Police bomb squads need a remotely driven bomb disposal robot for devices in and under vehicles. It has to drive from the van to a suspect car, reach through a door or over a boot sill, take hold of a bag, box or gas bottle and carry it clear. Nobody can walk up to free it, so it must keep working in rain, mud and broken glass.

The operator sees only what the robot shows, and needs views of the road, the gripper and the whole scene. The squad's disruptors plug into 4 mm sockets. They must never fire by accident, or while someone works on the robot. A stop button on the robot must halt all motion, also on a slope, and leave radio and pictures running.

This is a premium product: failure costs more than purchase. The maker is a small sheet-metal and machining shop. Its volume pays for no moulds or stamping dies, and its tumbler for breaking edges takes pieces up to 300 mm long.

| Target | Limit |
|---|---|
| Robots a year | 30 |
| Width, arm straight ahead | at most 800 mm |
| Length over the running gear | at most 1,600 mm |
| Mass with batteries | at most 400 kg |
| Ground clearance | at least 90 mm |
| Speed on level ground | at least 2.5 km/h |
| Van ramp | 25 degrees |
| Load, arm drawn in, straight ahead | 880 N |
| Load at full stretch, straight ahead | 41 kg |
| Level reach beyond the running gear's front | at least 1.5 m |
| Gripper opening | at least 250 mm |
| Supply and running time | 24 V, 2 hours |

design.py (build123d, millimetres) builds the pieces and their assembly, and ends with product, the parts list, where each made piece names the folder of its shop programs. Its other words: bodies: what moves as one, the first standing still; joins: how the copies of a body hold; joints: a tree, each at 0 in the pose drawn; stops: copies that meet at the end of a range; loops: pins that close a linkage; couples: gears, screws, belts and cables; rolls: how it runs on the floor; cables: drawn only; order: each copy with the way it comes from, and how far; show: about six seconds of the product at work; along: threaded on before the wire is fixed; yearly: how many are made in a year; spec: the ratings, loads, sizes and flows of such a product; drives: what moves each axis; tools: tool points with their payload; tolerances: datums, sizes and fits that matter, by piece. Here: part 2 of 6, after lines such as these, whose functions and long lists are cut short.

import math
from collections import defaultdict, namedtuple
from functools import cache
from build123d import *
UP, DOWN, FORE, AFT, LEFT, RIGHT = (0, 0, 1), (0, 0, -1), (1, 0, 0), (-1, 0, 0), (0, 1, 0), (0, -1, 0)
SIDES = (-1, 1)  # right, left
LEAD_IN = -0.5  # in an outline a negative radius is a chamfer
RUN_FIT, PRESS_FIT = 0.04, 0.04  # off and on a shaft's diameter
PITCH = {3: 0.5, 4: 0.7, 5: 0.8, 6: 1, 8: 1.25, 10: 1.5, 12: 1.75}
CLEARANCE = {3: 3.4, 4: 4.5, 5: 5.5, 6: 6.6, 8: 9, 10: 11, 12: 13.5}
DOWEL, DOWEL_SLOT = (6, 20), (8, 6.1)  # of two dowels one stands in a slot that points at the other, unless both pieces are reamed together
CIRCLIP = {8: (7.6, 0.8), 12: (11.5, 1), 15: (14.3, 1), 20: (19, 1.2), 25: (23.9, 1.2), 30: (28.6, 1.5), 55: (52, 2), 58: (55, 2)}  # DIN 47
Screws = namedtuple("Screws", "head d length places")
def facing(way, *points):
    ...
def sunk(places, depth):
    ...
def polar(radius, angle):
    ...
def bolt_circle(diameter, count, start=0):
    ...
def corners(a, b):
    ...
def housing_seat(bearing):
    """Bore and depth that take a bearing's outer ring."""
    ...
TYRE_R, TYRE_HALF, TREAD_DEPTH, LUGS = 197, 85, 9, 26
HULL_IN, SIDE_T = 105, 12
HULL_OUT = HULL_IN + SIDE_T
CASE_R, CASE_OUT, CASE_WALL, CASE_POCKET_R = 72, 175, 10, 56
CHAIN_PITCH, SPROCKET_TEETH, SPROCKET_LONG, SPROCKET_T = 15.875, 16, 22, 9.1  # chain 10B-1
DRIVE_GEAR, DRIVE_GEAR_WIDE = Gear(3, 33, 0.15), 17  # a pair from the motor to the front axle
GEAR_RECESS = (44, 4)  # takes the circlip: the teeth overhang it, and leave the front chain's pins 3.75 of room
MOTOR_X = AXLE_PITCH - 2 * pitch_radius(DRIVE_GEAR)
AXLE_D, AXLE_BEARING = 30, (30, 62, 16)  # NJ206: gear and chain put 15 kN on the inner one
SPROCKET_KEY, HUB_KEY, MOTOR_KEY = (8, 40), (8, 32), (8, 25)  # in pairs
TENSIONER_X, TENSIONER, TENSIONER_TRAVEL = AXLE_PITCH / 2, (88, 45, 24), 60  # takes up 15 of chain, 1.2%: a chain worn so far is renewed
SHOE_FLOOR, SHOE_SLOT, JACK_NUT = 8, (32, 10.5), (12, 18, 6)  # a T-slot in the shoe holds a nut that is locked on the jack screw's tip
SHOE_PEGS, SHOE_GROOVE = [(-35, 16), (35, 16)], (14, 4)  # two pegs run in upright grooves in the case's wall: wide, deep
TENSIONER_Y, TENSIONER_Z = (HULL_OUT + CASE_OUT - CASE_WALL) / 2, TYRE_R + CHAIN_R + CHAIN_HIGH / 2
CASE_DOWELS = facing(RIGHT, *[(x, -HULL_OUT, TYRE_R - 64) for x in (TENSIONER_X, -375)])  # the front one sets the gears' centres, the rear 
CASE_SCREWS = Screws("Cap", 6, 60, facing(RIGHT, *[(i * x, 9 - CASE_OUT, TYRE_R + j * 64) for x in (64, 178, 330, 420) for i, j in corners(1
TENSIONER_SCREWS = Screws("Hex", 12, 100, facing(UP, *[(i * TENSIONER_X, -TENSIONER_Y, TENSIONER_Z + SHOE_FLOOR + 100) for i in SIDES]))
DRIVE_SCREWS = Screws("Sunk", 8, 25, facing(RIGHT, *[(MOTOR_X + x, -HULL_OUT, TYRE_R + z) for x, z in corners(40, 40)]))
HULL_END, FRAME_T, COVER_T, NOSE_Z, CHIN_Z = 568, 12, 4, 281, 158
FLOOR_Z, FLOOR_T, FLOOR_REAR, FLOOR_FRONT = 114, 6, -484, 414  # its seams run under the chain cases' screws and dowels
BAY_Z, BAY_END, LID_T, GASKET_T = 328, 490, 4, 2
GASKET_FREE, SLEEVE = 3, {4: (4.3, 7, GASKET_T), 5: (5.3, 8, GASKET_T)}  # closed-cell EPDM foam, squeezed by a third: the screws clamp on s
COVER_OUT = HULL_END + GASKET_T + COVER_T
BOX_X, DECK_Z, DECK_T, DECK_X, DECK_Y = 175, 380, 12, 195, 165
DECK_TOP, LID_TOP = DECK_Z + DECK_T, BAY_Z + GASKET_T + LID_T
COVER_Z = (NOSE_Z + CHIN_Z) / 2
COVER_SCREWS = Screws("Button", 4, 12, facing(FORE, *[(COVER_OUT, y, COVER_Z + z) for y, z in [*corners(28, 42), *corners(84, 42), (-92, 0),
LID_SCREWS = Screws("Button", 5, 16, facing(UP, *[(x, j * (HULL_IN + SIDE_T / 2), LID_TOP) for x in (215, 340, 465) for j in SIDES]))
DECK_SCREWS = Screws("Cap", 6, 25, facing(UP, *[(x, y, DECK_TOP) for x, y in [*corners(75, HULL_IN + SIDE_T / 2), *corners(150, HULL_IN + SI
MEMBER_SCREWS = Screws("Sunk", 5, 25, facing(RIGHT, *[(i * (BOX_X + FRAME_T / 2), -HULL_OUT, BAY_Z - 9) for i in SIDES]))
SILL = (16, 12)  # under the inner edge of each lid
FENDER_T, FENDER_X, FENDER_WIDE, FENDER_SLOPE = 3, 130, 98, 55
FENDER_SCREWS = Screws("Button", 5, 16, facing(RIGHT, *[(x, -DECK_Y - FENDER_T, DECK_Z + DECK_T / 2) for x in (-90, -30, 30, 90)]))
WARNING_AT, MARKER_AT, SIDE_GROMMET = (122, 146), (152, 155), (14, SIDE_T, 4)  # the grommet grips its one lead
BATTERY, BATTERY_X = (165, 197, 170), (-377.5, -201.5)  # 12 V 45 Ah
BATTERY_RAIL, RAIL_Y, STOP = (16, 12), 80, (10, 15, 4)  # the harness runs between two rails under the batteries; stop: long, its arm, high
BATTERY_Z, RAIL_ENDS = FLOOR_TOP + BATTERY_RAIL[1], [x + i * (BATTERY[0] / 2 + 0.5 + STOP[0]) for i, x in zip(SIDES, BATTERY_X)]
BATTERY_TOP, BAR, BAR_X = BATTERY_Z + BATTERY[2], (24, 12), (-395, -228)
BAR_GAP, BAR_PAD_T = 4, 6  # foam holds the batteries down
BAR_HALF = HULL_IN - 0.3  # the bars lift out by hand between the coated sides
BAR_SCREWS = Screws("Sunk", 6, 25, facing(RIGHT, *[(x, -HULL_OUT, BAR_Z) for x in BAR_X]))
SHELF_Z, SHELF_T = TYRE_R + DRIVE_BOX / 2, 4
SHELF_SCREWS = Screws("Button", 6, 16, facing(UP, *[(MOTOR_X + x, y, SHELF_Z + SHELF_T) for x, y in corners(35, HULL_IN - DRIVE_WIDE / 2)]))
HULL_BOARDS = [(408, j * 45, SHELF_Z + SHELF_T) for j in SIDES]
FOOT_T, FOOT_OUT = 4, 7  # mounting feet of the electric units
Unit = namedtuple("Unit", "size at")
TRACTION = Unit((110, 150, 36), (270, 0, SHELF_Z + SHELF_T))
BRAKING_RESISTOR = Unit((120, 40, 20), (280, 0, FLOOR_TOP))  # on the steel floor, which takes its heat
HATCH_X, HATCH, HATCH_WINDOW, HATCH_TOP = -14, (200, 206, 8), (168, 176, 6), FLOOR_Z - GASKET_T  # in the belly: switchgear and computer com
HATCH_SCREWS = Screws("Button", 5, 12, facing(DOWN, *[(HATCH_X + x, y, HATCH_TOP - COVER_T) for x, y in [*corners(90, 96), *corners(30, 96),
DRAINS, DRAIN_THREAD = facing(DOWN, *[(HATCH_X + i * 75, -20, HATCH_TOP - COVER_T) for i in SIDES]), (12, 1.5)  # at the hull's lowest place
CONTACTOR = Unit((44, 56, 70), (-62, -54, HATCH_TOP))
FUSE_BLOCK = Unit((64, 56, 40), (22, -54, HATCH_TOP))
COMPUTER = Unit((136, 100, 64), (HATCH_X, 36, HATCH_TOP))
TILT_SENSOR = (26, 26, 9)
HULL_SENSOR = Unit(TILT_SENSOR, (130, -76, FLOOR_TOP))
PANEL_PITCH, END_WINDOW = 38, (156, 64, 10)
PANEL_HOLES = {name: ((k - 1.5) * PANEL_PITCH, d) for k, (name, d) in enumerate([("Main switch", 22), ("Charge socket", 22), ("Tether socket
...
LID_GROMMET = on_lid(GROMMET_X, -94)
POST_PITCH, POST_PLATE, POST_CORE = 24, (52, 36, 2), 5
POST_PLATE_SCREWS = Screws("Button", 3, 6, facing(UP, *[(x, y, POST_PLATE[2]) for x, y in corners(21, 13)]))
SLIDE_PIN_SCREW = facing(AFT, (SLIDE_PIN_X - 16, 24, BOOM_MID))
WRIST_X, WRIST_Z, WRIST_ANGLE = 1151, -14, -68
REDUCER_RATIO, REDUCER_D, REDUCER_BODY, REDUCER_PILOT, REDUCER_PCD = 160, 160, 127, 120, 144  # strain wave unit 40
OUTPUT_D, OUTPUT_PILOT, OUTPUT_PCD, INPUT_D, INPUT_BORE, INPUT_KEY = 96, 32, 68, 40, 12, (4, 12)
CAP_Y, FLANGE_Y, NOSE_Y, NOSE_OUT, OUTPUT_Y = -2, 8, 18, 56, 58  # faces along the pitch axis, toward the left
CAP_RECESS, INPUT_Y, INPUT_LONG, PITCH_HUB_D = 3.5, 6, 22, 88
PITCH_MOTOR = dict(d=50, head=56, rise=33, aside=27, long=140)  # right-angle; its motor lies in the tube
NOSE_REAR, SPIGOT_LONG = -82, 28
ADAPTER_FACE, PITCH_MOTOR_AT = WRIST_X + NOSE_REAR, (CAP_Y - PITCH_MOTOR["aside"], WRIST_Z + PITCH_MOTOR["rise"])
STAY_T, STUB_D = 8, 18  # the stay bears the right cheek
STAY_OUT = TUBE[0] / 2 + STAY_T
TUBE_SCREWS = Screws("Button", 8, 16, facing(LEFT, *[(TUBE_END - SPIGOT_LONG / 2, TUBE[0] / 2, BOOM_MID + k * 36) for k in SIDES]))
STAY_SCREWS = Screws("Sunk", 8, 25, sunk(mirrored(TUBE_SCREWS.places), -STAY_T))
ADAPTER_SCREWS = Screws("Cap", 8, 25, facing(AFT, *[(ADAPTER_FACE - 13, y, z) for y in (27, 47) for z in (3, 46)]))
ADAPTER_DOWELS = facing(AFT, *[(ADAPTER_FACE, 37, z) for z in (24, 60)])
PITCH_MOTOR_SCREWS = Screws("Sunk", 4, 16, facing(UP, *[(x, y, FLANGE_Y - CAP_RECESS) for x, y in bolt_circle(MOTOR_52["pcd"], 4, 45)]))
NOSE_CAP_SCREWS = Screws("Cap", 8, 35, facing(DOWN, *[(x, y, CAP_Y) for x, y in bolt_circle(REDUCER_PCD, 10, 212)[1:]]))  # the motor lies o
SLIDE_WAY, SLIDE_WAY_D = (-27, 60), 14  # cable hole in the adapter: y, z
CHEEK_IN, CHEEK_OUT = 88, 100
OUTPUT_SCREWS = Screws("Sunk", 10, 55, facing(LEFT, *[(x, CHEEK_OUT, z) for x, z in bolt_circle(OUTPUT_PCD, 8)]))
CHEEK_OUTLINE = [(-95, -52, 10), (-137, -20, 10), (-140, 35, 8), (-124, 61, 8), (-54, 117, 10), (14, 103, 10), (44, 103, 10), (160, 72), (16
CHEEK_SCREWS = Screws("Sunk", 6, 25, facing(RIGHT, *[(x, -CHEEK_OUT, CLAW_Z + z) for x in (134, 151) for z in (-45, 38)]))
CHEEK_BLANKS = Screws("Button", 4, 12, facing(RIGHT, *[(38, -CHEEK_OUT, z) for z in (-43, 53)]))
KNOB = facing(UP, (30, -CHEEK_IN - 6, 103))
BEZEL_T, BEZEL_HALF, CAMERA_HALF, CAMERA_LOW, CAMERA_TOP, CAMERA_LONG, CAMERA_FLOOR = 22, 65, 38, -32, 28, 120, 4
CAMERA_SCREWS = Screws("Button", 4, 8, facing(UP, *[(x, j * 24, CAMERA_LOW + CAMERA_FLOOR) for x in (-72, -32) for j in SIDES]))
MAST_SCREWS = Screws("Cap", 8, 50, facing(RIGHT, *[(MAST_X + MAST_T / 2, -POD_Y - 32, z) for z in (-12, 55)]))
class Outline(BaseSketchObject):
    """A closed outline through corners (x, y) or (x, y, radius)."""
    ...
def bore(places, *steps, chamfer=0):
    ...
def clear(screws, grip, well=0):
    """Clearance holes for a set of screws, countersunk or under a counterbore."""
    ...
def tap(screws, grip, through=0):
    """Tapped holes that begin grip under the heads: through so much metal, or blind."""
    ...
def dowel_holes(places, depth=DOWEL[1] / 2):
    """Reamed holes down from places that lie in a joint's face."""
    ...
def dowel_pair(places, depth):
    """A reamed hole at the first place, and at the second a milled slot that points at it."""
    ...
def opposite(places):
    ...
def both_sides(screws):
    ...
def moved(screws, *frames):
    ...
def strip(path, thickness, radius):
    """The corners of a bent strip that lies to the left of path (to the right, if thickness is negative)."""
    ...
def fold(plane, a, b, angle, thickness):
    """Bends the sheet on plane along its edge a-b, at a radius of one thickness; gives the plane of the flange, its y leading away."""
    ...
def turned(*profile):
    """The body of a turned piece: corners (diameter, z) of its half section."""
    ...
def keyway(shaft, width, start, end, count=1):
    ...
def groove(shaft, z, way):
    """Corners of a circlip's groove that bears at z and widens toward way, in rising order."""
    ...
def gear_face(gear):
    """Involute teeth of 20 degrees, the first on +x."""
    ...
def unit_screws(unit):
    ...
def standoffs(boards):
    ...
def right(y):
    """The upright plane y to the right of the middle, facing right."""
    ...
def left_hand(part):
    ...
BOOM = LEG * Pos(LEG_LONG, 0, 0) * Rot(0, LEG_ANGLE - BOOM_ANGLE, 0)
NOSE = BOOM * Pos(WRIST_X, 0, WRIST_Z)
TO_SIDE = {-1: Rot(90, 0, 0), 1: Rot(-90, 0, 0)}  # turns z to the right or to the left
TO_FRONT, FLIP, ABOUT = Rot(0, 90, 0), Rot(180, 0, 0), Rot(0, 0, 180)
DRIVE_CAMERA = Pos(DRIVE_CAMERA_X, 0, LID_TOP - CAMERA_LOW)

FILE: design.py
@cache
def make_tensioner():
    long, wide, high = TENSIONER
    inner = HULL_OUT + 0.5 - TENSIONER_Y
    with BuildPart() as shoe:  # hangs on a jack screw, reached between the tyres, that pushes it down on the upper run
        with BuildSketch(right(inner)):
            Outline((-long / 2, high, 2), (-long / 2, 8, 2), (-14, 0, 40), (14, 0, 40), (long / 2, 8, 2), (long / 2, high, 2))
            with Locations((0, SHOE_FLOOR)):
                RectangleRounded(*SHOE_SLOT, 5.1, align=(Align.CENTER, Align.MIN), mode=Mode.SUBTRACT)
                Rectangle(TENSIONER_SCREWS.d + 0.5, high, align=(Align.CENTER, Align.MIN), mode=Mode.SUBTRACT)
        extrude(amount=wide)
        with BuildSketch(right(inner + wide)):
            with Locations(*SHOE_PEGS):
                Circle(SHOE_GROOVE[0] / 2 - 0.2)
        extrude(amount=CASE_OUT - CASE_WALL + SHOE_GROOVE[1] - 0.5 - TENSIONER_Y - inner - wide)
    return shoe.part


@cache
def make_drive_gear():
    with BuildPart() as gear:
        extrude(Pos(0, 0, -GEAR_RECESS[1]) * gear_face(DRIVE_GEAR), amount=DRIVE_GEAR_WIDE)
        turned((0, 0), (46, 0), (46, SPROCKET_LONG, -1), (0, SPROCKET_LONG))
        bore(facing(DOWN, (0, 0, -GEAR_RECESS[1])), GEAR_RECESS)
        bore(facing(UP, (0, 0, SPROCKET_LONG)), (AXLE_D, SPROCKET_LONG), chamfer=0.5)
        keyway(AXLE_D, SPROCKET_KEY[0], 0, SPROCKET_LONG, 2)
    return gear.part


# ================================================================ hull
@cache
def make_hull_side_right():
    keel = [(-BAY_END, FLOOR_Z - 2, 40), (FLOOR_FRONT + 2, FLOOR_Z - 2, 40), (BAY_END, TYRE_R - CASE_R - 1, 40)]
    half = [(586, CHIN_Z - 2, 12), (586, 246, 6), (622, 232, 8), (633, 252, 10), (582, 318, 20), (502, 318, 6), (BAY_END + 2, BAY_Z), (BOX_X, BAY_Z), (BOX_X, DECK_Z)]
    with BuildPart() as side:
        with BuildSketch(right(HULL_IN)):
            Outline(*keel, *half, *[(-p[0], *p[1:]) for p in half[::-1]])
            with Locations((528, 299), (-528, 299)):
                Circle(9, mode=Mode.SUBTRACT)  # lifting eyes
            with Locations((MOTOR_X, TYRE_R)):
                Circle(25, mode=Mode.SUBTRACT)
            with Locations((WARNING_AT[0], BAY_Z)):
                Circle(SIDE_GROMMET[0] / 2, mode=Mode.SUBTRACT)  # way for the leads of the deck's lamps
        extrude(amount=SIDE_T)
        clear(DRIVE_SCREWS, SIDE_T)
        clear(BAR_SCREWS, SIDE_T)
        clear(MEMBER_SCREWS, SIDE_T)
        tap(CASE_SCREWS, CASE_OUT - HULL_OUT - 9, through=SIDE_T)
        dowel_holes(CASE_DOWELS, SIDE_T)
        tap(moved(LID_SCREWS, Pos(), ABOUT), LID_T + GASKET_T)
        tap(DECK_SCREWS, DECK_T)
    return side.part


@cache
def make_hull_side_left():
    return left_hand(make_hull_side_right())


@cache
def make_hull_floor():
    end = HULL_END - FRAME_T
    with BuildPart() as floor:
        with BuildSketch(Plane.XZ):
            Outline(*strip([(-end, CHIN_Z + 2), (FLOOR_REAR, FLOOR_Z), (FLOOR_FRONT, FLOOR_Z), (end, CHIN_Z + 2)], FLOOR_T, 9))
        extrude(amount=HULL_IN, both=True)
        with BuildSketch(Plane.XY.offset(FLOOR_Z)):
            with Locations((HATCH_X, 0)):
                RectangleRounded(*HATCH_WINDOW)
        extrude(amount=FLOOR_T, mode=Mode.SUBTRACT)
        tap(HATCH_SCREWS, COVER_T + GASKET_T, through=FLOOR_T)
        for unit in (HULL_SENSOR, BRAKING_RESISTOR):
            tap(unit_screws(unit), FOOT_T, through=FLOOR_T)
    return floor.part


@cache
def make_belly_hatch():
    with BuildPart() as hatch:
        with BuildSketch(Plane.XY.offset(HATCH_TOP)):
            with Locations((HATCH_X, 0)):
                RectangleRounded(*HATCH)
        extrude(amount=-COVER_T)
        clear(HATCH_SCREWS, COVER_T)
        bore(DRAINS, (DRAIN_THREAD[0], COVER_T))
        for unit in (CONTACTOR, FUSE_BLOCK, COMPUTER):
            tap(unit_screws(unit), FOOT_T, through=COVER_T)
    return hatch.part


@cache
def make_hatch_gasket():
    with BuildPart() as gasket:
        with BuildSketch(Plane.XY.offset(FLOOR_Z)):
            with Locations((HATCH_X, 0)):
                RectangleRounded(*HATCH)
                RectangleRounded(*HATCH_WINDOW, mode=Mode.SUBTRACT)
        extrude(amount=-GASKET_FREE)
        bore(HATCH_SCREWS.places, (SLEEVE[HATCH_SCREWS.d][1], COVER_T + GASKET_T))
    return gasket.part


@cache
def make_end_frame():
    with BuildPart() as frame:
        with BuildSketch(Plane.YZ.offset(HULL_END - FRAME_T)):
            with Locations((0, COVER_Z)):
                Rectangle(2 * HULL_IN, NOSE_Z - CHIN_Z)
                RectangleRounded(*END_WINDOW, mode=Mode.SUBTRACT)
        extrude(amount=FRAME_T)
        tap(COVER_SCREWS, COVER_T + GASKET_T, through=FRAME_T)
    return frame.part


@cache
def make_nose_plate():
    with BuildPart() as plate:
        with BuildSketch(Plane.XZ):
            Outline(*strip([(HULL_END - FRAME_T, NOSE_Z), (514, NOSE_Z), (BAY_END - 7, BAY_Z)], LID_T, 5))
        extrude(amount=HULL_IN, both=True)
    return plate.part


@cache
def make_cross_member():
    half = [(HULL_IN, BAY_Z - 15), (HULL_IN, BAY_Z), (DECK_Y, BAY_Z, 6), (DECK_Y, DECK_Z)]
    with BuildPart() as member:
        with BuildSketch(Plane.YZ.offset(BOX_X)):
            Outline(*half, *[(-p[0], *p[1:]) for p in half[::-1]])
        extrude(amount=FRAME_T)
        tap(DECK_SCREWS, DECK_T)
        tap(both_sides(MEMBER_SCREWS), SIDE_T)
    return member.part


@cache
def make_lid_sill():
    with BuildPart() as sill:
        Box(SILL[0], 2 * HULL_IN, SILL[1])
    return sill.part


@cache
def make_battery_rail():
    with BuildPart() as rail:
        with BuildSketch(Plane.YZ.offset(RAIL_ENDS[0])):
            Rectangle(*BATTERY_RAIL, align=(Align.CENTER, Align.MIN))
        extrude(amount=RAIL_ENDS[1] - RAIL_ENDS[0])
    return rail.part


@cache
def make_battery_stop():
    (long, arm, high), inner, wide, out = STOP, RAIL_Y - BATTERY_RAIL[0] / 2, BATTERY[1] / 2 + 0.5, HULL_IN - 1
    with BuildPart() as stop:  # at a battery's corner; its weld is dressed flush where the battery stands
        with BuildSketch():
            Outline((0, inner), (long, inner, 3), (long, out, 3), (-arm, out), (-arm, wide), (0, wide))
        extrude(amount=high / 2, both=True)
    return stop.part


@cache
def make_battery_bar():
    with BuildPart() as bar:
        Box(BAR[0], 2 * BAR_HALF, BAR[1])
        tap(both_sides(BAR_SCREWS._replace(places=facing(RIGHT, (0, -HULL_OUT, 0)))), SIDE_T)
    return bar.part


@cache
def make_battery_pad():
    with BuildPart() as pad:
        with BuildSketch(Plane.XY.offset(-BAR[1] / 2)):
            RectangleRounded(BAR[0], BATTERY[1] - 17, 3)
        extrude(amount=-BAR_PAD_T)
    return pad.part


COVER_SIZE = (2 * HULL_IN - 10, NOSE_Z - CHIN_Z - 14, 3)


@cache
def make_cover_gasket():
    with BuildPart() as gasket:
        with BuildSketch(Plane.YZ.offset(HULL_END)):
            with Locations((0, COVER_Z)):
                RectangleRounded(*COVER_SIZE)
                RectangleRounded(*END_WINDOW, mode=Mode.SUBTRACT)
        extrude(amount=GASKET_FREE)
        bore(COVER_SCREWS.places, (SLEEVE[COVER_SCREWS.d][1], COVER_T + GASKET_T))
    return gasket.part


def end_cover(*holes):
    with BuildPart() as cover:
        with BuildSketch(Plane.YZ.offset(HULL_END + GASKET_T)):
            with Locations((0, COVER_Z)):
                RectangleRounded(*COVER_SIZE)
        extrude(amount=COVER_T)
        clear(COVER_SCREWS, COVER_T)
        for y, d in holes:
            bore(facing(FORE, (COVER_OUT, y, COVER_Z)), (d, COVER_T))
    return cover.part


@cache
def make_front_cover():
    return end_cover()


@cache
def make_rear_cover():
    return end_cover(*PANEL_HOLES.values())


def lid_plate(z, thickness, window=False):
    start = BOX_X + FRAME_T + 1
    with BuildPart() as plate:
        with BuildSketch(Plane.XY.offset(z)):
            with Locations(((start + BAY_END) / 2, 0)):
                RectangleRounded(BAY_END - start, 2 * HULL_OUT, 4)
                if window:
                    RectangleRounded(BAY_END - start - 2 * SIDE_T, 2 * HULL_IN - 4, 4, mode=Mode.SUBTRACT)
        extrude(amount=thickness)
        bore(LID_SCREWS.places, (SLEEVE[LID_SCREWS.d][1] if window else CLEARANCE[LID_SCREWS.d], LID_T + GASKET_T))
    return plate.part


@cache
def make_lid_gasket():
    return lid_plate(BAY_Z, GASKET_FREE, window=True)


@cache
def make_rear_lid():
    with BuildPart() as lid:
        add(lid_plate(BAY_Z + GASKET_T, LID_T))
        bore(BREATHER, (12, LID_T))
        bore(facing(UP, (ARMING_KEY_X, 0, LID_TOP)), (ARMING_THREAD[0], LID_T))
    return lid.part


@cache
def make_front_lid():
    with BuildPart() as lid:
        add(lid_plate(BAY_Z + GASKET_T, LID_T))
        tap(moved(CAMERA_SCREWS, DRIVE_CAMERA), CAMERA_FLOOR, through=LID_T)
        bore(LID_GLAND, (12, LID_T))
    return lid.part


@cache
def make_camera_guard():
    with BuildPart() as guard:
        with BuildSketch(right(GUARD_Y)):
            Outline((215, LID_TOP), (400, LID_TOP), (400, LID_TOP + 10, 4), (250, LID_TOP + 66, 12), (215, LID_TOP + 48, 8))
            Outline((236, LID_TOP + 12, 5), (345, LID_TOP + 12, 4), (252, LID_TOP + 48, 8), (236, LID_TOP + 40, 5), mode=Mode.SUBTRACT)
        extrude(amount=GUARD_T)
    return guard.part


@cache
def make_shelf():
    with BuildPart() as shelf:
        with BuildSketch(Plane.XY.offset(SHELF_Z)):
            with Locations((334, 0)):
                RectangleRounded(272, 170, 8)
        extrude(amount=SHELF_T)
        clear(SHELF_SCREWS, SHELF_T)
        tap(unit_screws(TRACTION), FOOT_T, through=SHELF_T)
        tap(standoffs(HULL_BOARDS), 0, through=SHELF_T)
    return shelf.part


@cache
def make_deck():
    with BuildPart() as deck:
        with BuildSketch(Plane.XY.offset(DECK_Z)):
            RectangleRounded(2 * DECK_X, 2 * DECK_Y, 8)
            Circle(96, mode=Mode.SUBTRACT)
        extrude(amount=DECK_T)
        clear(DECK_SCREWS, DECK_T)
        tap(RING_SCREWS, RING[2] - RING_SINK, through=DECK_T)
        tap(SADDLE_SCREWS, DECK_Z - SADDLE_Z, through=DECK_T)
        dowel_pair(RING_DOWELS, DOWEL[1] - RING_DOWEL_DEEP + 1)
        dowel_holes(RING_DOWELS[:1] + SADDLE_DOWELS, DECK_T)  # right through, for the reamer
        tap(both_sides(FENDER_SCREWS), FENDER_T)
        bore(facing(UP, (*WARNING_AT, DECK_TOP)), (22, DECK_T))
        bore(facing(UP, *[(MARKER_AT[0], j * MARKER_AT[1], DECK_TOP) for j in SIDES]), (10, DECK_T))
    return deck.part


@cache
def make_fender():
    tab, bend, rise, half = FENDER_X - 10, DECK_TOP + 2, 50, FENDER_WIDE / 2
    with BuildPart() as fender:
        with BuildSketch(right(DECK_Y)):
            Outline((-tab, DECK_Z - 6, 3), (tab, DECK_Z - 6, 3), (tab, bend), (-tab, bend))
        extrude(amount=FENDER_T)
        wall = fold(right(DECK_Y), (tab, bend), (-tab, bend), 45, FENDER_T)
        with BuildSketch(wall):
            Outline((-tab, 0), (tab, 0), (tab + 32, 3), (FENDER_X - 1, rise), (1 - FENDER_X, rise), (-tab - 32, 3))
        extrude(amount=FENDER_T)
        roof = fold(wall, (FENDER_X - 1, rise), (1 - FENDER_X, rise), 45, FENDER_T)
        with BuildSketch(roof):
            Rectangle(2 * FENDER_X, FENDER_WIDE, align=(Align.CENTER, Align.MIN))
        extrude(amount=FENDER_T)
        for way in SIDES:
            slope = fold(roof, (way * FENDER_X, half - way * half), (way * FENDER_X, half + way * half), FENDER_SLOPE, FENDER_T)
            with BuildSketch(slope):
                Outline((-way * half, 0), (-way * half, 136, 8), (way * (half + 38), 136, 8), (way * (half + 38), 52, 8), (way * half, 0))
            extrude(amount=FENDER_T)
        clear(FENDER_SCREWS, FENDER_T)
    return fender.part


# ================================================================ turret
@cache
def make_turret_gear():
    top, pilot = DECK_TOP - 2, RING[0] - RUN_FIT
    with BuildPart() as gear:
        with BuildSketch(Plane.XY.offset(GEAR_Z)):
            add(gear_face(TURRET_GEAR))
            Circle(50, mode=Mode.SUBTRACT)
        extrude(amount=top - GEAR_Z)
        turned((100, top), (166, top), (166, DECK_TOP), (pilot, DECK_TOP), (pilot, DECK_TOP + 4, LEAD_IN), (100, DECK_TOP + 4))
        clear(GEAR_SCREWS, DECK_TOP - GEAR_Z, well=12)
    return gear.part


@cache
def make_turret_pinion():
    d, hub = PINION_HUB
    with BuildPart() as pinion:
        extrude(gear_face(TURRET_PINION), amount=PINION_WIDE)
        turned((0, -hub), (d, -hub, LEAD_IN), (d, 0), (0, 0))
        bore(facing(DOWN, (0, 0, -hub)), (PINION_BORE, hub + PINION_WIDE), chamfer=0.5)
        keyway(PINION_BORE, PINION_KEY[0], -hub, PINION_WIDE, 2)
    return pinion.part


@cache
def make_motor_saddle():
    with BuildPart() as saddle:  # hangs the turret motor under the deck
        with BuildSketch(Plane.XY.offset(SADDLE_Z)):
            Outline((72, -40, 12), (104, -66, 6), (158, -66, 6), (158, 66, 6), (104, 66, 6), (72, 40, 12))
        extrude(amount=SADDLE_T)
        with BuildSketch(Plane.XY.offset(SADDLE_Z + SADDLE_T)):
            with Locations((131, -56), (131, 56)):
                RectangleRounded(48, 18, 4)
        extrude(amount=DECK_Z - SADDLE_Z - SADDLE_T)
        bore(facing(DOWN, (PINION_X, 0, SADDLE_Z)), (MOTOR_80["boss"], SADDLE_T), chamfer=0.5)
        clear(TURRET_MOTOR_SCREWS, SADDLE_T)
        clear(SADDLE_SCREWS, DECK_Z - SADDLE_Z)
        dowel_pair(opposite(SADDLE_DOWELS), 12)
        tap(SLIP_TAB_SCREW, SLIP_TAB_T, through=SADDLE_T)
    return saddle.part


@cache
def make_turret_hub():
    low, pilot, spigot = DECK_TOP + RING[2], RING[0] - RUN_FIT, TURRET_WAY + 30
    with BuildPart() as hub:
        turned((spigot, low - 4, -1), (pilot, low - 4, LEAD_IN), (pilot, low), (166, low), (166, low + 2), (V_RING[0], low + 2, -1), (V_RING[0], TURRET_Z, LEAD_IN), (spigot, TURRET_Z, -1))
        bore(sunk(TURRET_SCREWS.places, TURRET_T), (CLEARANCE[TURRET_SCREWS.d], TURRET_Z - low))
    return hub.part


@cache
def make_turret_plate():
    with BuildPart() as plate:
        with BuildSketch(Plane.XY.offset(TURRET_Z)):
            Circle(TURRET_R)
            with Locations((-6, 0)):
                RectangleRounded(180, 2 * (LEG_Y + YOKE_OUT + 9), 12)
            Circle(TURRET_WAY / 2, mode=Mode.SUBTRACT)
        extrude(amount=TURRET_T)
        clear(TURRET_SCREWS, TURRET_T)
        clear(SLIP_SCREWS, TURRET_T)
        bore(facing(UP, (*SPEAKER_AT, TURRET_TOP)), (10, TURRET_T))
    return plate.part


@cache
def make_turret_cheek():
    x, z = FOOT_PIN
    with BuildPart() as cheek:
        with BuildSketch(right(-YOKE_T / 2)):
            Outline((-86, TURRET_TOP), (76, TURRET_TOP), (x + 17, 474, 30), (x + 17, z + 17, 16), (x - 17, z + 17, 16), (x - 21, 489, 18), (44, 486, 40), (-16, 560, 14), (-86, 560, 12))
        extrude(amount=YOKE_T)
        bore(facing(RIGHT, (0, -YOKE_T / 2, SHOULDER_Z)), (SHOULDER_D, YOKE_T), chamfer=0.5)
        bore(facing(RIGHT, (x, -YOKE_T / 2, z)), (PIN_D, YOKE_T), chamfer=0.5)
    return cheek.part


@cache
def make_turret_lug():
    high = FOOT_PIN[1] - TURRET_TOP
    with BuildPart() as lug:
        with BuildSketch(right(-YOKE_T / 2)):
            Outline((-30, -high), (17, -high), (17, 17, 16), (-17, 17, 16), (-17, -20, 20))
        extrude(amount=YOKE_T)
        bore(facing(RIGHT, (0, -YOKE_T / 2, 0)), (PIN_D, YOKE_T), chamfer=0.5)
    return lug.part


def clip_depth(d, grip):
    """From a pin's head to the face of its circlip."""
    return grip + (PIN_PLAY if d in SHIM else 0.1)


def headed_pin(d, grip, head, thick, seat=0):
    """The head bears on z = 0; a circlip closes the grip. A seat under the head is pressed in."""
    shank, end = d - RUN_FIT, -clip_depth(d, grip) - CIRCLIP[d][1] - max(2, d / 8)
    neck = [(shank, -seat), (d + PRESS_FIT, 0.5 - seat), (d + PRESS_FIT, 0)] if seat else [(shank, 0)]
    with BuildPart() as pin:
        turned((0, end), (shank, end, LEAD_IN), *groove(shank, -clip_depth(d, grip), -1), *neck, (head, 0), (head, thick, -thick / 3), (0, thick))
    return pin.part


@cache
def make_shoulder_pin():
    return headed_pin(SHOULDER_D, 2 * YOKE_OUT, 50, 6)


@cache
def make_yoke_pin():
    return headed_pin(PIN_D, 2 * YOKE_OUT, 20, 3)


@cache
def make_rod_pin():
    return headed_pin(PIN_D, LEG_WIDE, 22, 3)

# ================================================================ rams
RAM_LOBE = [(-RAM_HALF, -RAM_HALF, 8), (RAM_SPAN + 27, -RAM_HALF, 30), (RAM_SPAN + 27, RAM_HALF, 30), (-RAM_HALF, RAM_HALF, 8)]
RAM_PORTS = corners(RAM_PORT, RAM_PORT)


def barrel_section():
    """Square, with two sensor slots in each face."""
    face = [(RAM_HALF, -RAM_HALF, 8)]
    for y in (-13, 13):
        face += [(RAM_HALF, y - 2.5, 0), (RAM_HALF - 3, y - 2.5, 0), (RAM_HALF - 3, y + 2.5, 0), (RAM_HALF, y + 2.5, 0)]
    return [(c * x - s * y, s * x + c * y, r) for c, s in [(1, 0), (0, 1), (-1, 0), (0, -1)] for x, y, r in face]


def recesses(size, z, ways):
    for way in ways:
        with BuildSketch(Plane(Vector(way) * RAM_HALF + (0, 0, z), UP, way)) as recess:
            RectangleRounded(*size[::-1], 4)
        extrude(recess.sketch, amount=-RECESS_DEEP, mode=Mode.SUBTRACT)


@cache
def make_ram_foot():
    with BuildPart() as foot:
        with BuildSketch(Plane.XY.offset(FLANGE_Z)):
            RectangleRounded(2 * RAM_HALF, 2 * RAM_HALF, 8)
        extrude(amount=GEAR_COVER_Z - FLANGE_Z)
        with BuildSketch(Plane.XZ):
            Outline((-15, FLANGE_Z), (-15, -15, 14), (15, -15, 14), (15, FLANGE_Z))
        extrude(amount=FOOT_WIDE / 2, both=True)
        bore(facing(RIGHT, (0, -FOOT_WIDE / 2, 0)), (EYE_BUSH[1], FOOT_WIDE), chamfer=0.3)
        clear(TIE_SCREWS, GEAR_COVER_Z - FLANGE_Z)
    return foot.part


@cache
def make_gear_cover():
    with BuildPart() as cover:
        with BuildSketch(Plane.XY.offset(GEAR_COVER_Z)):
            Outline(*RAM_LOBE)
        extrude(amount=RAM_CASE_Z - GEAR_COVER_Z)
        clear(TIE_SCREWS, RAM_CASE_Z)
        bore(facing(UP, (IDLER_X, 0, RAM_CASE_Z)), (IDLER_PIN[0] + 0.1, RAM_CASE_Z - GEAR_COVER_Z))
    return cover.part


@cache
def make_ram_case():
    with BuildPart() as case:
        with BuildSketch(Plane.XY.offset(RAM_CASE_Z)):
            Outline(*RAM_LOBE)
        extrude(amount=THRUST_Z - RAM_CASE_Z)
        with Locations((RAM_HALF, 0, RAM_MOTOR_Z)):
            Box(RAM_SPAN, 2 * RAM_HALF, THRUST_Z, align=(Align.MIN, Align.CENTER, Align.MIN), mode=Mode.SUBTRACT)
        with BuildSketch(Plane.XY.offset(RAM_CASE_Z)):  # room for the gears
            Outline((-19, -19, 18), (RAM_SPAN - 28, -19, 12), (RAM_SPAN - 14, -25, 12), (RAM_SPAN + 23, -25, 17), (RAM_SPAN + 23, 25, 17), (RAM_SPAN - 14, 25, 12), (RAM_SPAN - 28, 19, 12), (-19, 19, 18))
        extrude(amount=GEAR_ROOM_Z - RAM_CASE_Z, mode=Mode.SUBTRACT)
        bore(facing(UP, (0, 0, THRUST_Z)), housing_seat(RAM_BEARING), (26, THRUST_Z - GEAR_ROOM_Z), chamfer=0.5)
        bore(facing(UP, (RAM_SPAN, 0, RAM_MOTOR_Z)), (MOTOR_52["boss"], RAM_MOTOR_Z - GEAR_ROOM_Z), chamfer=0.5)
        clear(RAM_MOTOR_SCREWS, RAM_MOTOR_Z - GEAR_ROOM_Z)
        bore(facing(DOWN, (IDLER_X, 0, GEAR_ROOM_Z)), (IDLER_PIN[0], IDLER_PIN_Z + IDLER_PIN[1] - GEAR_ROOM_Z))
        clear(TIE_SCREWS, THRUST_Z)
        recesses(CASE_RECESS, (RAM_CASE_Z + THRUST_Z) / 2, (AFT, LEFT, RIGHT))
    return case.part


@cache
def make_thrust_plate():
    with BuildPart() as plate:
        with BuildSketch(Plane.XY.offset(THRUST_Z)):
            RectangleRounded(2 * RAM_HALF, 2 * RAM_HALF, 8)
            Circle(13, mode=Mode.SUBTRACT)
        extrude(amount=BARREL_Z - THRUST_Z)
        clear(TIE_SCREWS, BARREL_Z)
    return plate.part


@cache
def make_ram_barrel():
    with BuildPart() as barrel:
        with BuildSketch(Plane.XY.offset(BARREL_Z)):
            Outline(*barrel_section())
            Circle(RAM_BORE / 2, mode=Mode.SUBTRACT)
            with Locations(*RAM_PORTS):
                Circle((TIE_SCREWS.d - PITCH[TIE_SCREWS.d]) / 2, mode=Mode.SUBTRACT)
        extrude(amount=RAM_HEAD_Z - BARREL_Z)
        tap(TIE_SCREWS, BARREL_Z - FLANGE_Z)
        tap(RAM_HEAD_SCREWS, RAM_NECK_Z - 7 - RAM_HEAD_Z)
    return barrel.part


@cache
def make_ram_head():
    with BuildPart() as head:
        with BuildSketch(Plane.XY.offset(RAM_HEAD_Z)):
            RectangleRounded(2 * RAM_HALF, 2 * RAM_HALF, 8)
        extrude(amount=RAM_NECK_Z - RAM_HEAD_Z)
        with BuildSketch(Plane.XY.offset(RAM_NECK_Z)):
            Circle(19)
        extrude(amount=RAM_NOSE_Z - RAM_NECK_Z)
        bore(facing(DOWN, (0, 0, RAM_HEAD_Z)), (40, 17), (31, 33))  # room for the piston
        bore(facing(UP, (0, 0, RAM_NOSE_Z)), (28, 4), (25, 17), chamfer=0.5)  # wiper, guide bush
        clear(RAM_HEAD_SCREWS, RAM_NECK_Z - RAM_HEAD_Z, well=7)
        recesses(HEAD_RECESS, (RAM_HEAD_Z + RAM_NECK_Z) / 2, (FORE, AFT, LEFT, RIGHT))
    return head.part


@cache
def make_ram_bumper():
    wide, long, thick = BUMPER
    with BuildPart() as bumper:
        with BuildSketch(Plane.YZ.offset(-RAM_HALF)):
            with Locations((0, BUMPER_Z)):
                Outline((-wide / 2, -long / 2, 3), (wide / 2, -long / 2, 3), (wide / 2, long / 2, -10), (-wide / 2, long / 2, -10))
        extrude(amount=-thick)
    return bumper.part


@cache
def make_ram_piston():
    face, seat, d = RAM_HEAD_Z - RAM_STROKE, BARREL_Z + NUT_LONG, RAM_BORE - 0.6
    with BuildPart() as piston:  # as it lies drawn in
        turned((33, face - 12, LEAD_IN), (d, face - 12, -1), (d, face, -1), (38, face), (38, seat + 7, LEAD_IN), (30, seat + 7), (30, seat + 2 * NUT_NOSE, LEAD_IN), (ROD_THREAD[0], seat + 2 * NUT_NOSE), (ROD_THREAD[0], seat), (33, seat))
    return piston.part


@cache
def make_ram_rod():
    with BuildPart() as rod:
        turned((ROD_BORE, 0), (ROD_D, 0, -1), (ROD_D, ROD_LONG, LEAD_IN), (EYE_THREAD[0], ROD_LONG), (EYE_THREAD[0], ROD_LONG - 24), (ROD_BORE, ROD_LONG - 24))
    return rod.part


@cache
def make_ram_eye():
    stud, relief, end = EYE_THREAD[0], EYE_THREAD[0] - 3, -EYE_LONG - 20
    with BuildPart() as eye:
        turned((0, end), (stud, end, -1.5), (stud, -EYE_LONG - 4), (relief, -EYE_LONG - 4), (relief, -EYE_LONG), (23, -EYE_LONG), (23, -16), (28, -8), (28, 14, -7), (0, 14))
        with Locations(*[(0, j * (EYE_WIDE / 2 + 5), 0) for j in SIDES]):
            Box(40, 10, 2 * EYE_LONG, mode=Mode.SUBTRACT)
        bore(facing(RIGHT, (0, -EYE_WIDE / 2, 0)), (EYE_BUSH[1], EYE_WIDE), chamfer=0.3)
    return eye.part


# ================================================================ lower arm
def leg_plate(start, thickness, over):
    with BuildSketch(right(start)) as plate:
        Outline(*LEG_OUTLINE)
    extrude(plate.sketch, amount=thickness)
    for spot, d, play in [((0, 0), SHOULDER_BUSH[1], over), ((LEG_LONG, 0), ELBOW_END_D, over), (ROD_PIN, PIN_D, 0)]:
        bore(facing(RIGHT, (spot[0], -start - thickness, spot[1])), (d + play, thickness), chamfer=0 if play else 0.5)


def leg_sensor():
    return right(LEG_IN + LEG_SKIN).location * Pos(LEG_SENSOR_X, CHANNEL_Z)


@cache
def make_leg_right():
    with BuildPart() as leg:
        leg_plate(LEG_IN, LEG_WIDE - LEG_SKIN, 0)
        with BuildSketch(right(LEG_IN + LEG_SKIN)):
            with Locations((sum(LEG_WAYS) / 2, CHANNEL_Z)):
                RectangleRounded(LEG_WAYS[1] - LEG_WAYS[0] + 60, 38, 10)  # cable channel
            Outline((470, -130), (470, -62), (520, -66, 20), (598, -74, 12), (598, -130))  # yoke for the ram's eye
        extrude(amount=LEG_WIDE, mode=Mode.SUBTRACT)
        bore(facing(RIGHT, *[(x, -LEG_IN - LEG_SKIN, CHANNEL_Z) for x in LEG_WAYS]), (LEG_WAY_D, LEG_SKIN))
        tap(LEG_SCREWS, LEG_SKIN)
        dowel_holes(LEG_DOWELS, DOWEL[1] - LEG_SKIN)
        tap(LASHING_SCREW, LASHING_T + LEG_SKIN)
        tap(moved(unit_screws(Unit(TILT_SENSOR, (0, 0, 0))), leg_sensor()), FOOT_T, through=LEG_SKIN)
    return leg.part


@cache
def make_leg_left():
    return left_hand(make_leg_right())


@cache
def make_leg_cover():
    with BuildPart() as cover:
        leg_plate(LEG_OUT - LEG_SKIN, LEG_SKIN, 0.3)
        clear(LEG_SCREWS, LEG_SKIN)
        dowel_holes(opposite(LEG_DOWELS), LEG_SKIN)
        clear(LASHING_SCREW, LASHING_T + LEG_SKIN)
    return cover.part


@cache
def make_lashing_plate():
    with BuildPart() as plate:
        with BuildSketch():
            RectangleRounded(46, 20, 4)
        extrude(amount=LASHING_T)
        bore(facing(UP, (0, 0, LASHING_T)), (CLEARANCE[LASHING_SCREW.d], LASHING_T))
    return plate.part


@cache
def make_elbow_shaft():
    d, end, seat = ELBOW_D - RUN_FIT, LEG_OUT - 0.5, ELBOW_END_D - RUN_FIT
    with BuildPart() as shaft:
        turned((0, -end), (seat, -end, -1), (seat, -LEG_IN), (d, -LEG_IN, LEAD_IN), (d, LEG_IN, LEAD_IN), (seat, LEG_IN), (seat, end, -1), (0, end))
        tap(ELBOW_SCREWS._replace(places=facing(UP, (0, 0, LEG_OUT + CAP_T)) + facing(DOWN, (0, 0, -LEG_OUT - CAP_T))), CAP_T + 0.5)
    return shaft.part


@cache
def make_elbow_cap():
    with BuildPart() as cap:
        turned((0, 0), (CAP_D, 0, LEAD_IN), (CAP_D, CAP_T, -2), (0, CAP_T))
        clear(ELBOW_SCREWS._replace(places=facing(UP, (0, 0, CAP_T))), CAP_T)
    return cap.part


# ================================================================ boom
@cache
def make_boom_side_right():
    under = BOOM_FLOOR - BOOM_SKIN
    with BuildPart() as side:
        with BuildSketch(right(BOOM_IN)):
            Outline(POD_PROFILE[0], *[(*p, 3) for p in POD_PROFILE[1:4]], POD_PROFILE[4], (BOOM_END, BOOM_TOP, 12), (BOOM_END, under, 12), (1040, under, 60), (974, -44, 6), (970, -73, 17), (934, -73, 17), (928, -45, 8),
                    (850, under + 2, 300), (732, -48, 14), (716, -76, 14), (672, -76, 60), (POD_END + 1, under), (POD_END + 1, BOOM_FLOOR))
            Circle(CROSS_TUBE_D / 2 + 0.15, mode=Mode.SUBTRACT)
            with Locations((702, -53), (952, -55)):
                Circle(6, mode=Mode.SUBTRACT)  # eyes for tool mounts
            with Locations((SLIDE_RAM[0] + 4, BOOM_MID)):
                Circle(22, mode=Mode.SUBTRACT)  # way in for the ram's foot pin
            with Locations((190, 42), (350, 42)):
                RectangleRounded(120, 80, 20, mode=Mode.SUBTRACT)  # cable windows
        extrude(amount=BOOM_SIDE_T)
        bore(facing(RIGHT, (SLIDE_PIN_X + RAM_STROKE, -BOOM_OUT, BOOM_MID)), (16, BOOM_SIDE_T))  # reaches the ram's pin at full stroke
        clear(COLLAR_SCREWS, BOOM_SIDE_T)
        tap(BLANK_SCREWS, 0, through=BOOM_SIDE_T)
        tap(BOOM_LID_SCREWS, BOOM_LID_T)
    return side.part


@cache
def make_boom_side_left():
    return left_hand(make_boom_side_right())


@cache
def make_boom_floor():
    half = POD_PLAN + [(POD_END, BOOM_IN), (BOOM_MOUTH, BOOM_IN)]
    with BuildPart() as floor:
        with BuildSketch(Plane.XY.offset(BOOM_FLOOR)):
            Outline(*[(x, -y) for x, y in half], *half[::-1])
            with Locations(*[(POD_WAY[0], j * POD_WAY[1]) for j in SIDES]):
                Circle(POD_WAY_D / 2, mode=Mode.SUBTRACT)
        extrude(amount=-BOOM_SKIN)
        tap(standoffs(BOOM_BOARDS), 0, through=BOOM_SKIN)
        for unit in (RADIO, BOOM_SENSOR, POD_JUNCTION, FIRING_UNIT):
            tap(unit_screws(unit), FOOT_T, through=BOOM_SKIN)
    return floor.part


@cache
def make_boom_roof():
    with BuildPart() as roof:
        with Locations((ROOF_START, 0, BOOM_TOP)):
            Box(BOOM_MOUTH - ROOF_START, 2 * BOOM_IN, BOOM_SKIN, align=(Align.MIN, Align.CENTER, Align.MAX))
    return roof.part


def pod_top(x):
    return POD_TOP - GASKET_T - POD_SLOPE * max(x - POD_PROFILE[3][0], 0)


POD_WALL = right(POD_Y - POD_T)
FACET_TOP, FACET_LONG = round(pod_top(POD_CORNER + 7)), 83
FACET = POD_WALL.location * Pos(POD_CORNER, 0, -POD_T) * Rot(0, POD_FACET, 0) * Pos(0, 0, POD_T)
POD_POSTS = FACET * Pos(52, 34, POD_T) * Rot(0, 0, 90)
POD_SCREWS = Screws("Button", 4, 8, facing(RIGHT, *[(277, -POD_Y, z) for z in (31, 80)]) + [FACET * Pos(9, 24, POD_T)])  # they close the threads for accessories


def post_pair(place):
    return [place * Pos(i * POST_PITCH / 2, 0, 0) for i in (1, -1)]


@cache
def make_post_plate():
    with BuildPart() as plate:  # lies under a pair of firing terminals, and keeps bare wire ends off the metal
        with BuildSketch():
            RectangleRounded(*POST_PLATE[:2], 3)
        extrude(amount=POST_PLATE[2])
        bore(post_pair(Pos(0, 0, POST_PLATE[2])), (8.5, POST_PLATE[2]))
        clear(POST_PLATE_SCREWS, POST_PLATE[2])
    return plate.part


@cache
def pod_wall():
    top, lean = pod_top(0), math.cos(math.radians(POD_TAPER))
    with BuildPart() as wall:
        with BuildSketch(POD_WALL):
            Outline((POD_CREASE, BOOM_FLOOR), (POD_CORNER, BOOM_FLOOR), (POD_CORNER, FACET_TOP), (POD_PROFILE[3][0], top), (POD_CREASE, top))
        extrude(amount=POD_T)
        tail, mid = fold(POD_WALL, (POD_CREASE, top), (POD_CREASE, BOOM_FLOOR), -POD_TAPER, POD_T), (top + BOOM_FLOOR) / 2
        with BuildSketch(tail):
            Outline((BOOM_FLOOR - mid, 0), (top - mid, 0), *[(z - mid, (POD_CREASE - x - 0.6) / lean) for x, z, _ in strip(POD_PROFILE, -GASKET_T, 0)[-3:]])
            with Locations((-mid, (POD_CREASE - 0.6) / lean)):
                Circle(CROSS_TUBE_D / 2 + 0.6, mode=Mode.SUBTRACT)
        extrude(amount=POD_T)
        facet, half = fold(POD_WALL, (POD_CORNER, BOOM_FLOOR), (POD_CORNER, FACET_TOP), -POD_FACET, POD_T), (FACET_TOP - BOOM_FLOOR) / 2
        with BuildSketch(facet):
            Outline((-half, 0), (half, 0), (half, FACET_LONG), (FACET_TOP - BOOM_TOP + GASKET_T - half, FACET_LONG))
        extrude(amount=POD_T)
        bore(post_pair(POD_POSTS), (8, POD_T))
        tap(moved(POST_PLATE_SCREWS, POD_POSTS), POST_PLATE[2], through=POD_T)
        tap(POD_SCREWS, 0, through=POD_T)
    return wall.part


@cache
def make_pod_wall_right():
    with BuildPart() as wall:
        add(pod_wall())
        clear(MAST_SCREWS, 40)
        tap(RAIL_SCREWS, RAIL[2], through=POD_T)
    return wall.part


@cache
def make_pod_wall_left():
    return left_hand(pod_wall())


@cache
def make_tool_rail():
    wide, long, high = RAIL
    half = [(0, long / 2), (-high, long / 2, 3), (-high, 20, 3), (-high - 8, 14, 3)]
    with BuildPart() as rail:
        with BuildSketch(Plane.YZ.offset(RAIL_X)):
            with Locations((-POD_Y, RAIL_Z)):
                Outline(*half, *[(p[0], -p[1], *p[2:]) for p in half[::-1]])
        extrude(amount=wide / 2, both=True)
        clear(RAIL_SCREWS, high)
    return rail.part


@cache
def make_pod_bar():
    wide, proud, low, high = POD_BAR
    with BuildPart() as bar:
        with BuildSketch(Plane.YZ.offset(POD_BAR_X)):
            Outline((-POD_Y, low, 3), (-POD_Y, high), (-POD_Y - proud, high, 6), (-POD_Y - proud, low, 6))
        extrude(amount=wide)
    return bar.part


@cache
def make_cross_tube():
    end, seat, deep = CROSS_TUBE_HALF, ELBOW_BUSH[1], CROSS_TUBE_HALF - ELBOW_BUSH[2]
    with BuildPart() as tube:
        turned((seat, -end, LEAD_IN), (CROSS_TUBE_D, -end, LEAD_IN), (CROSS_TUBE_D, end, LEAD_IN), (seat, end, LEAD_IN), (seat, deep), (32, deep), (32, -deep), (seat, -deep))
    return tube.part


@cache
def make_elbow_clevis():
    x, z = ELBOW_PIN
    under = BOOM_FLOOR - BOOM_SKIN
    with BuildPart() as clevis:
        with BuildSketch(Plane.XY.offset(under)):
            with Locations((x, 0)):
                RectangleRounded(CLEVIS_LONG, 2 * BOOM_OUT, 6)
                RectangleRounded(56, 24, 6, mode=Mode.SUBTRACT)  # room for the ram's eye
        extrude(amount=-CLEVIS_BASE)
        with BuildSketch(Plane.XY.offset(under - CLEVIS_BASE)):
            with Locations(*[(x, j * (YOKE_OUT + 12) / 2) for j in SIDES]):
                RectangleRounded(44, YOKE_OUT - 12, 5)
        extrude(amount=z - 15 - under + CLEVIS_BASE)
        bore(facing(RIGHT, (x, -YOKE_OUT, z)), (PIN_D, 2 * YOKE_OUT))
    return clevis.part


@cache
def make_boom_lug():
    high = BOOM_MID - BOOM_FLOOR
    with BuildPart() as lug:  # leads the telescope's thrust into the cross tube
        with BuildSketch(right(-YOKE_T / 2)):
            Outline((-42, -high), (17, -high), (17, 17, 16), (-17, 17, 16), (-52, 8, 3), (-52, -BOOM_MID), (-42, -BOOM_MID))
            with Locations((-SLIDE_RAM[0], -BOOM_MID)):
                Circle(CROSS_TUBE_D / 2 + 0.15, mode=Mode.SUBTRACT)
        extrude(amount=YOKE_T)
        bore(facing(RIGHT, (0, -YOKE_T / 2, 0)), (PIN_D, YOKE_T), chamfer=0.5)
    return lug.part


@cache
def make_boom_rib():
    with BuildPart() as rib:  # two back the clevis, one at each end of its window
        with BuildSketch(Plane.YZ.offset(ELBOW_PIN[0] - CLEVIS_T / 2)):
            Outline((-BOOM_IN, BOOM_FLOOR, -5), (BOOM_IN, BOOM_FLOOR, -5), (BOOM_IN, BOOM_FLOOR + RIB_HIGH), (-BOOM_IN, BOOM_FLOOR + RIB_HIGH))
        extrude(amount=CLEVIS_T)
    return rib.part


@cache
def make_mast_rib():
    wall, top = POD_T - POD_Y, pod_top(MAST_RIB_X) - 6
    with BuildPart() as rib:  # ties the mast's wall to the boom
        with BuildSketch(Plane.YZ.offset(MAST_RIB_X)):
            Outline((wall, BOOM_FLOOR, -5), (-BOOM_OUT, BOOM_FLOOR, -5), (-BOOM_OUT, top), (wall, top))
            with Locations(((wall - BOOM_OUT) / 2, 34)):
                RectangleRounded(40, 70, 12, mode=Mode.SUBTRACT)
        extrude(amount=BOOM_SIDE_T)
    return rib.part


@cache
def make_boom_lid():
    plan = [(BOOM_REAR - 5, POD_PLAN[0][1]), (POD_PROFILE[2][0] - 5, 128), (POD_PROFILE[2][0] + 5, 128), *POD_PLAN[1:]]
    with BuildPart() as lid:
        with BuildSketch(Plane.XZ):
            Outline(*strip(POD_PROFILE, BOOM_LID_T, 3))
        extrude(amount=POD_Y, both=True)
        with BuildSketch(Plane.XY.offset(BOOM_FLOOR)):
            Outline(*[(x, -y) for x, y in plan], *plan[::-1])
        extrude(amount=2 * POD_TOP, mode=Mode.INTERSECT)
        clear(BOOM_LID_SCREWS, BOOM_LID_T)
        bore(facing(UP, *[(*spot, POD_TOP + BOOM_LID_T) for spot in (ANTENNA_AT, DOME_AT)]), (12.4, BOOM_LID_T))
        bore([LID_GROMMET], LID_GROMMET_SIZE[:2])
    return lid.part


@cache
def make_pod_seal_right():
    taper = (POD_CREASE - BOOM_REAR) * math.tan(math.radians(POD_TAPER))
    run, drop = polar(FACET_LONG - 4, POD_FACET)
    with BuildPart() as seal:  # a foam strip under the lid, squeezed by a third on the wall's edge
        with BuildSketch(Plane.XZ):
            Outline(*strip(POD_PROFILE, -GASKET_FREE, 0.1))
        extrude(amount=POD_Y)
        with BuildSketch(Plane.XY.offset(BOOM_FLOOR)):
            Outline(*strip([(BOOM_REAR - 1, taper - POD_Y), (POD_CREASE, -POD_Y), (POD_CORNER + 4, -POD_Y), (POD_CORNER + 4 + run, drop - POD_Y)], POD_T, POD_T))
        extrude(amount=2 * POD_TOP, mode=Mode.INTERSECT)
    return seal.part


@cache
def make_pod_seal_left():
    return left_hand(make_pod_seal_right())


@cache
def make_tray_ledge():
    with BuildPart() as ledge:
        with BuildSketch(Plane.XY.offset(LEDGE_Z)):
            with Locations((LEDGE_X, BOOM_IN)):
                Rectangle(*LEDGE, align=(Align.CENTER, Align.MAX))
        extrude(amount=-BOOM_SIDE_T)
        tap(TRAY_SCREWS, TRAY_T, through=BOOM_SIDE_T)
    return ledge.part


@cache
def make_cable_tray():
    floor, half, lip = Plane.XY.offset(TRAY_Z - TRAY_T), TRAY_WIDE / 2 - TRAY_T, LEDGE[0] / 2
    middle, reach, rise = (TRAY_START + FIXED_END) / 2, (FIXED_END - TRAY_START) / 2, LEDGE_Z - TRAY_Z - 2 * TRAY_T
    with BuildPart() as tray:
        with BuildSketch(floor):
            with Locations((middle, CARRIER_Y)):
                Rectangle(2 * reach, 2 * half)
        extrude(amount=TRAY_T)
        for j in SIDES:
            wall = fold(floor, (middle + j * reach, CARRIER_Y + j * half), (middle - j * reach, CARRIER_Y + j * half), 90, TRAY_T)
            with BuildSketch(wall):
                Rectangle(2 * reach, rise, align=(Align.CENTER, Align.MIN))
            extrude(amount=TRAY_T)
        with BuildSketch(fold(wall, (LEDGE_X - middle + lip, rise), (LEDGE_X - middle - lip, rise), -90, TRAY_T)):
            Rectangle(2 * lip, BOOM_IN - 4 - CARRIER_Y - half - 3 * TRAY_T, align=(Align.CENTER, Align.MIN))
        extrude(amount=TRAY_T)
        clear(TRAY_SCREWS, TRAY_T)
        clear(FIXED_END_SCREWS, TRAY_T)
    return tray.part


# ================================================================ telescope and pitch drive
@cache
def make_slide_tube():
    with BuildPart() as tube:
        with BuildSketch(Plane.YZ.offset(TUBE_START)):
            with Locations((0, BOOM_MID)):
                RectangleRounded(*TUBE, 6)
                RectangleRounded(TUBE[0] - 2 * TUBE_WALL, TUBE[1] - 2 * TUBE_WALL, 6 - TUBE_WALL, mode=Mode.SUBTRACT)
        extrude(amount=TUBE_END - TUBE_START)
        clear(both_sides(TUBE_SCREWS), TUBE_WALL)
        clear(MOVING_END_SCREWS, TUBE_WALL)
        bore(facing(RIGHT, (SLIDE_PIN_X, -TUBE[0] / 2, BOOM_MID)), (PIN_D, TUBE[0]))
    return tube.part


@cache
def make_slide_collar():
    wide = BOOM_IN - COLLAR_PLAY
    with BuildPart() as collar:
        with BuildSketch(Plane.YZ):
            RectangleRounded(2 * wide, BOOM_TOP - BOOM_SKIN - BOOM_FLOOR - 2 * COLLAR_PLAY, 3)
            RectangleRounded(TUBE[0] + 2 * COLLAR_PLAY, TUBE[1] + 2 * COLLAR_PLAY, 6, mode=Mode.SUBTRACT)
        extrude(amount=COLLAR_LONG / 2, both=True)
        bore(facing(RIGHT, (0, -wide, 0)), (PIN_D, 2 * wide))
        tap(both_sides(moved(COLLAR_SCREWS, Pos(-COLLAR_X, 0, -BOOM_MID))), BOOM_SIDE_T, through=BOOM_IN - TUBE[0] / 2)
        tap(WIPER_SCREWS, WIPER_T)
    return collar.part


@cache
def make_slide_wiper():
    with BuildPart() as wiper:  # on the front collar: it closes the boom's mouth round the tube
        with BuildSketch(Plane.YZ.offset(COLLAR_LONG / 2)):
            RectangleRounded(2 * BOOM_IN, BOOM_TOP - BOOM_SKIN - BOOM_FLOOR, 1)
            RectangleRounded(*TUBE, 6, mode=Mode.SUBTRACT)
        extrude(amount=WIPER_T)
        clear(WIPER_SCREWS, WIPER_T)
    return wiper.part


@cache
def make_slide_tail():
    wide, high = (size - 2 * TUBE_WALL - 0.6 for size in TUBE)
    with BuildPart() as tail:  # yoke for the ram's eye
        with BuildSketch(Plane.YZ):
            RectangleRounded(wide, high, 4)
            with Locations((SLIDE_RAM[1], 0)):
                RectangleRounded(24, 60, 7, mode=Mode.SUBTRACT)
            with Locations((CARRIER_Y - TRAY_WIDE / 2 - TRAY_T - 3, TRAY_Z - TRAY_T - 4 - BOOM_MID)):
                RectangleRounded(wide, high, 7, align=(Align.MIN, Align.MIN), mode=Mode.SUBTRACT)  # passes the cable tray
        extrude(amount=16, both=True)
        bore(facing(RIGHT, (0, -wide / 2, 0)), (PIN_D, wide))
        bore([Pos(-SLIDE_PIN_X, 0, -BOOM_MID) * SLIDE_PIN_SCREW[0]], (6, 16))
    return tail.part


@cache
def make_slide_pin():
    end = BOOM_IN - 1
    with BuildPart() as pin:
        turned((0, -end), (PIN_D - RUN_FIT, -end, -1), (PIN_D - RUN_FIT, end, -1), (0, end))
    return pin.part


@cache
def make_nose_adapter():
    start = TUBE_END - SPIGOT_LONG
    with BuildPart() as adapter:  # the gaps round motor and leads are filled with sealant, which isn't drawn
        with BuildSketch(Plane.YZ.offset(TUBE_END)):
            with Locations((0, BOOM_MID)):
                RectangleRounded(*TUBE, 6)
        extrude(amount=ADAPTER_FACE - TUBE_END)
        with BuildSketch(Plane.YZ.offset(start)):
            with Locations((0, BOOM_MID)):
                RectangleRounded(*(size - 2 * TUBE_WALL - 0.6 for size in TUBE), 4)
            with Locations((-TUBE[0] / 2, PITCH_MOTOR_AT[1])):
                Rectangle(40, 28, mode=Mode.SUBTRACT)
        extrude(amount=SPIGOT_LONG)
        bore(facing(FORE, (ADAPTER_FACE, *PITCH_MOTOR_AT)), (PITCH_MOTOR["d"] + 2, ADAPTER_FACE - start), chamfer=0.5)
        bore(facing(AFT, (start, *SLIDE_WAY)), (SLIDE_WAY_D, ADAPTER_FACE - start), chamfer=0.5)
        clear(ADAPTER_SCREWS, 13, well=ADAPTER_FACE - 13 - start)
        dowel_pair(opposite(ADAPTER_DOWELS), 12)
        tap(TUBE_SCREWS, TUBE_WALL)
        tap(STAY_SCREWS, STAY_T + TUBE_WALL)
    return adapter.part


@cache
def make_nose():
    radius, to_nose = REDUCER_D / 2, NOSE.inverse() * BOOM
    with BuildPart() as nose:  # a ring round the reducer
        with BuildSketch(right(-NOSE_OUT)):
            Outline((NOSE_REAR, radius, 3), (NOSE_REAR, -radius, 68), (radius, -radius, radius), (radius, radius, radius))
        extrude(amount=NOSE_OUT - NOSE_Y)
        bore(facing(RIGHT, (0, NOSE_Y, 0)), (REDUCER_BODY, NOSE_OUT - NOSE_Y), chamfer=0.5)
        tap(moved(NOSE_CAP_SCREWS, TO_SIDE[1]), NOSE_Y - CAP_Y)
        tap(moved(ADAPTER_SCREWS, to_nose), 13)
        dowel_holes([to_nose * p for p in ADAPTER_DOWELS])
    return nose.part


@cache
def make_nose_cap():
    floor = FLANGE_Y - CAP_RECESS
    with BuildPart() as cap:  # centres the motor on the reducer
        turned((MOTOR_52["boss"], CAP_Y, LEAD_IN), (REDUCER_D, CAP_Y, -1), (REDUCER_D, FLANGE_Y, LEAD_IN), (REDUCER_PILOT, FLANGE_Y, LEAD_IN), (REDUCER_PILOT, floor), (MOTOR_52["boss"], floor))
        clear(PITCH_MOTOR_SCREWS, floor - CAP_Y)
        clear(NOSE_CAP_SCREWS, FLANGE_Y - CAP_Y)
    return cap.part


@cache
def make_nose_stay():
    rear, low, high = TUBE_END - SPIGOT_LONG + 2, BOOM_MID - TUBE[1] / 2, BOOM_MID + TUBE[1] / 2
    with BuildPart() as stay:  # its screws are tightened last, with the stub in its bush
        with BuildSketch(right(TUBE[0] / 2)):
            Outline((rear, low, 4), (ADAPTER_FACE, low, 20), (WRIST_X + 22, WRIST_Z - 24, 21), (WRIST_X + 22, WRIST_Z + 14, 21), (ADAPTER_FACE, high, 20), (rear, high, 4))
        extrude(amount=STAY_T)
        bore(facing(RIGHT, (WRIST_X, -STAY_OUT, WRIST_Z)), (EYE_BUSH[1], STAY_T), chamfer=0.3)
        clear(STAY_SCREWS, STAY_T)
    return stay.part


@cache
def make_pitch_hub():
    pilot, low, high = OUTPUT_PILOT - RUN_FIT, OUTPUT_Y - 4, CHEEK_IN + 6
    with BuildPart() as hub:  # between the reducer's output and the left cheek
        turned((0, low), (pilot, low, LEAD_IN), (pilot, OUTPUT_Y), (PITCH_HUB_D, OUTPUT_Y, LEAD_IN), (PITCH_HUB_D, CHEEK_IN, LEAD_IN), (pilot, CHEEK_IN), (pilot, high, LEAD_IN), (0, high))
        bore(facing(UP, *[(x, y, CHEEK_IN) for x, y in bolt_circle(OUTPUT_PCD, len(OUTPUT_SCREWS.places))]), (CLEARANCE[OUTPUT_SCREWS.d], CHEEK_IN - OUTPUT_Y))
    return hub.part

@cache
def make_pitch_stub():
    journal, seat, start, shoulder, end = EYE_BUSH[0] - RUN_FIT, STUB_D + PRESS_FIT, TUBE[0] / 2, STAY_OUT + 1.5, CHEEK_OUT - 4
    with BuildPart() as stub:
        turned((0, start), (journal, start, LEAD_IN), (journal, shoulder), (24, shoulder, -2), (24, CHEEK_IN), (seat, CHEEK_IN), (seat, end, LEAD_IN), (0, end))
    return stub.part


# ================================================================ wrist
def cheek_plate():
    with BuildSketch(right(CHEEK_IN)) as plate:
        Outline(*CHEEK_OUTLINE)
    extrude(plate.sketch, amount=CHEEK_OUT - CHEEK_IN)
    clear(CHEEK_SCREWS, CHEEK_OUT - CHEEK_IN)
    tap(CHEEK_BLANKS, 0, through=CHEEK_OUT - CHEEK_IN)
    tap(Screws("Knurled", 6, 10, KNOB), 0)


@cache
def make_cheek_right():
    with BuildPart() as cheek:
        cheek_plate()
        bore(facing(LEFT, (0, -CHEEK_IN, 0)), (STUB_D, CHEEK_OUT - CHEEK_IN), chamfer=0.5)
    return cheek.part
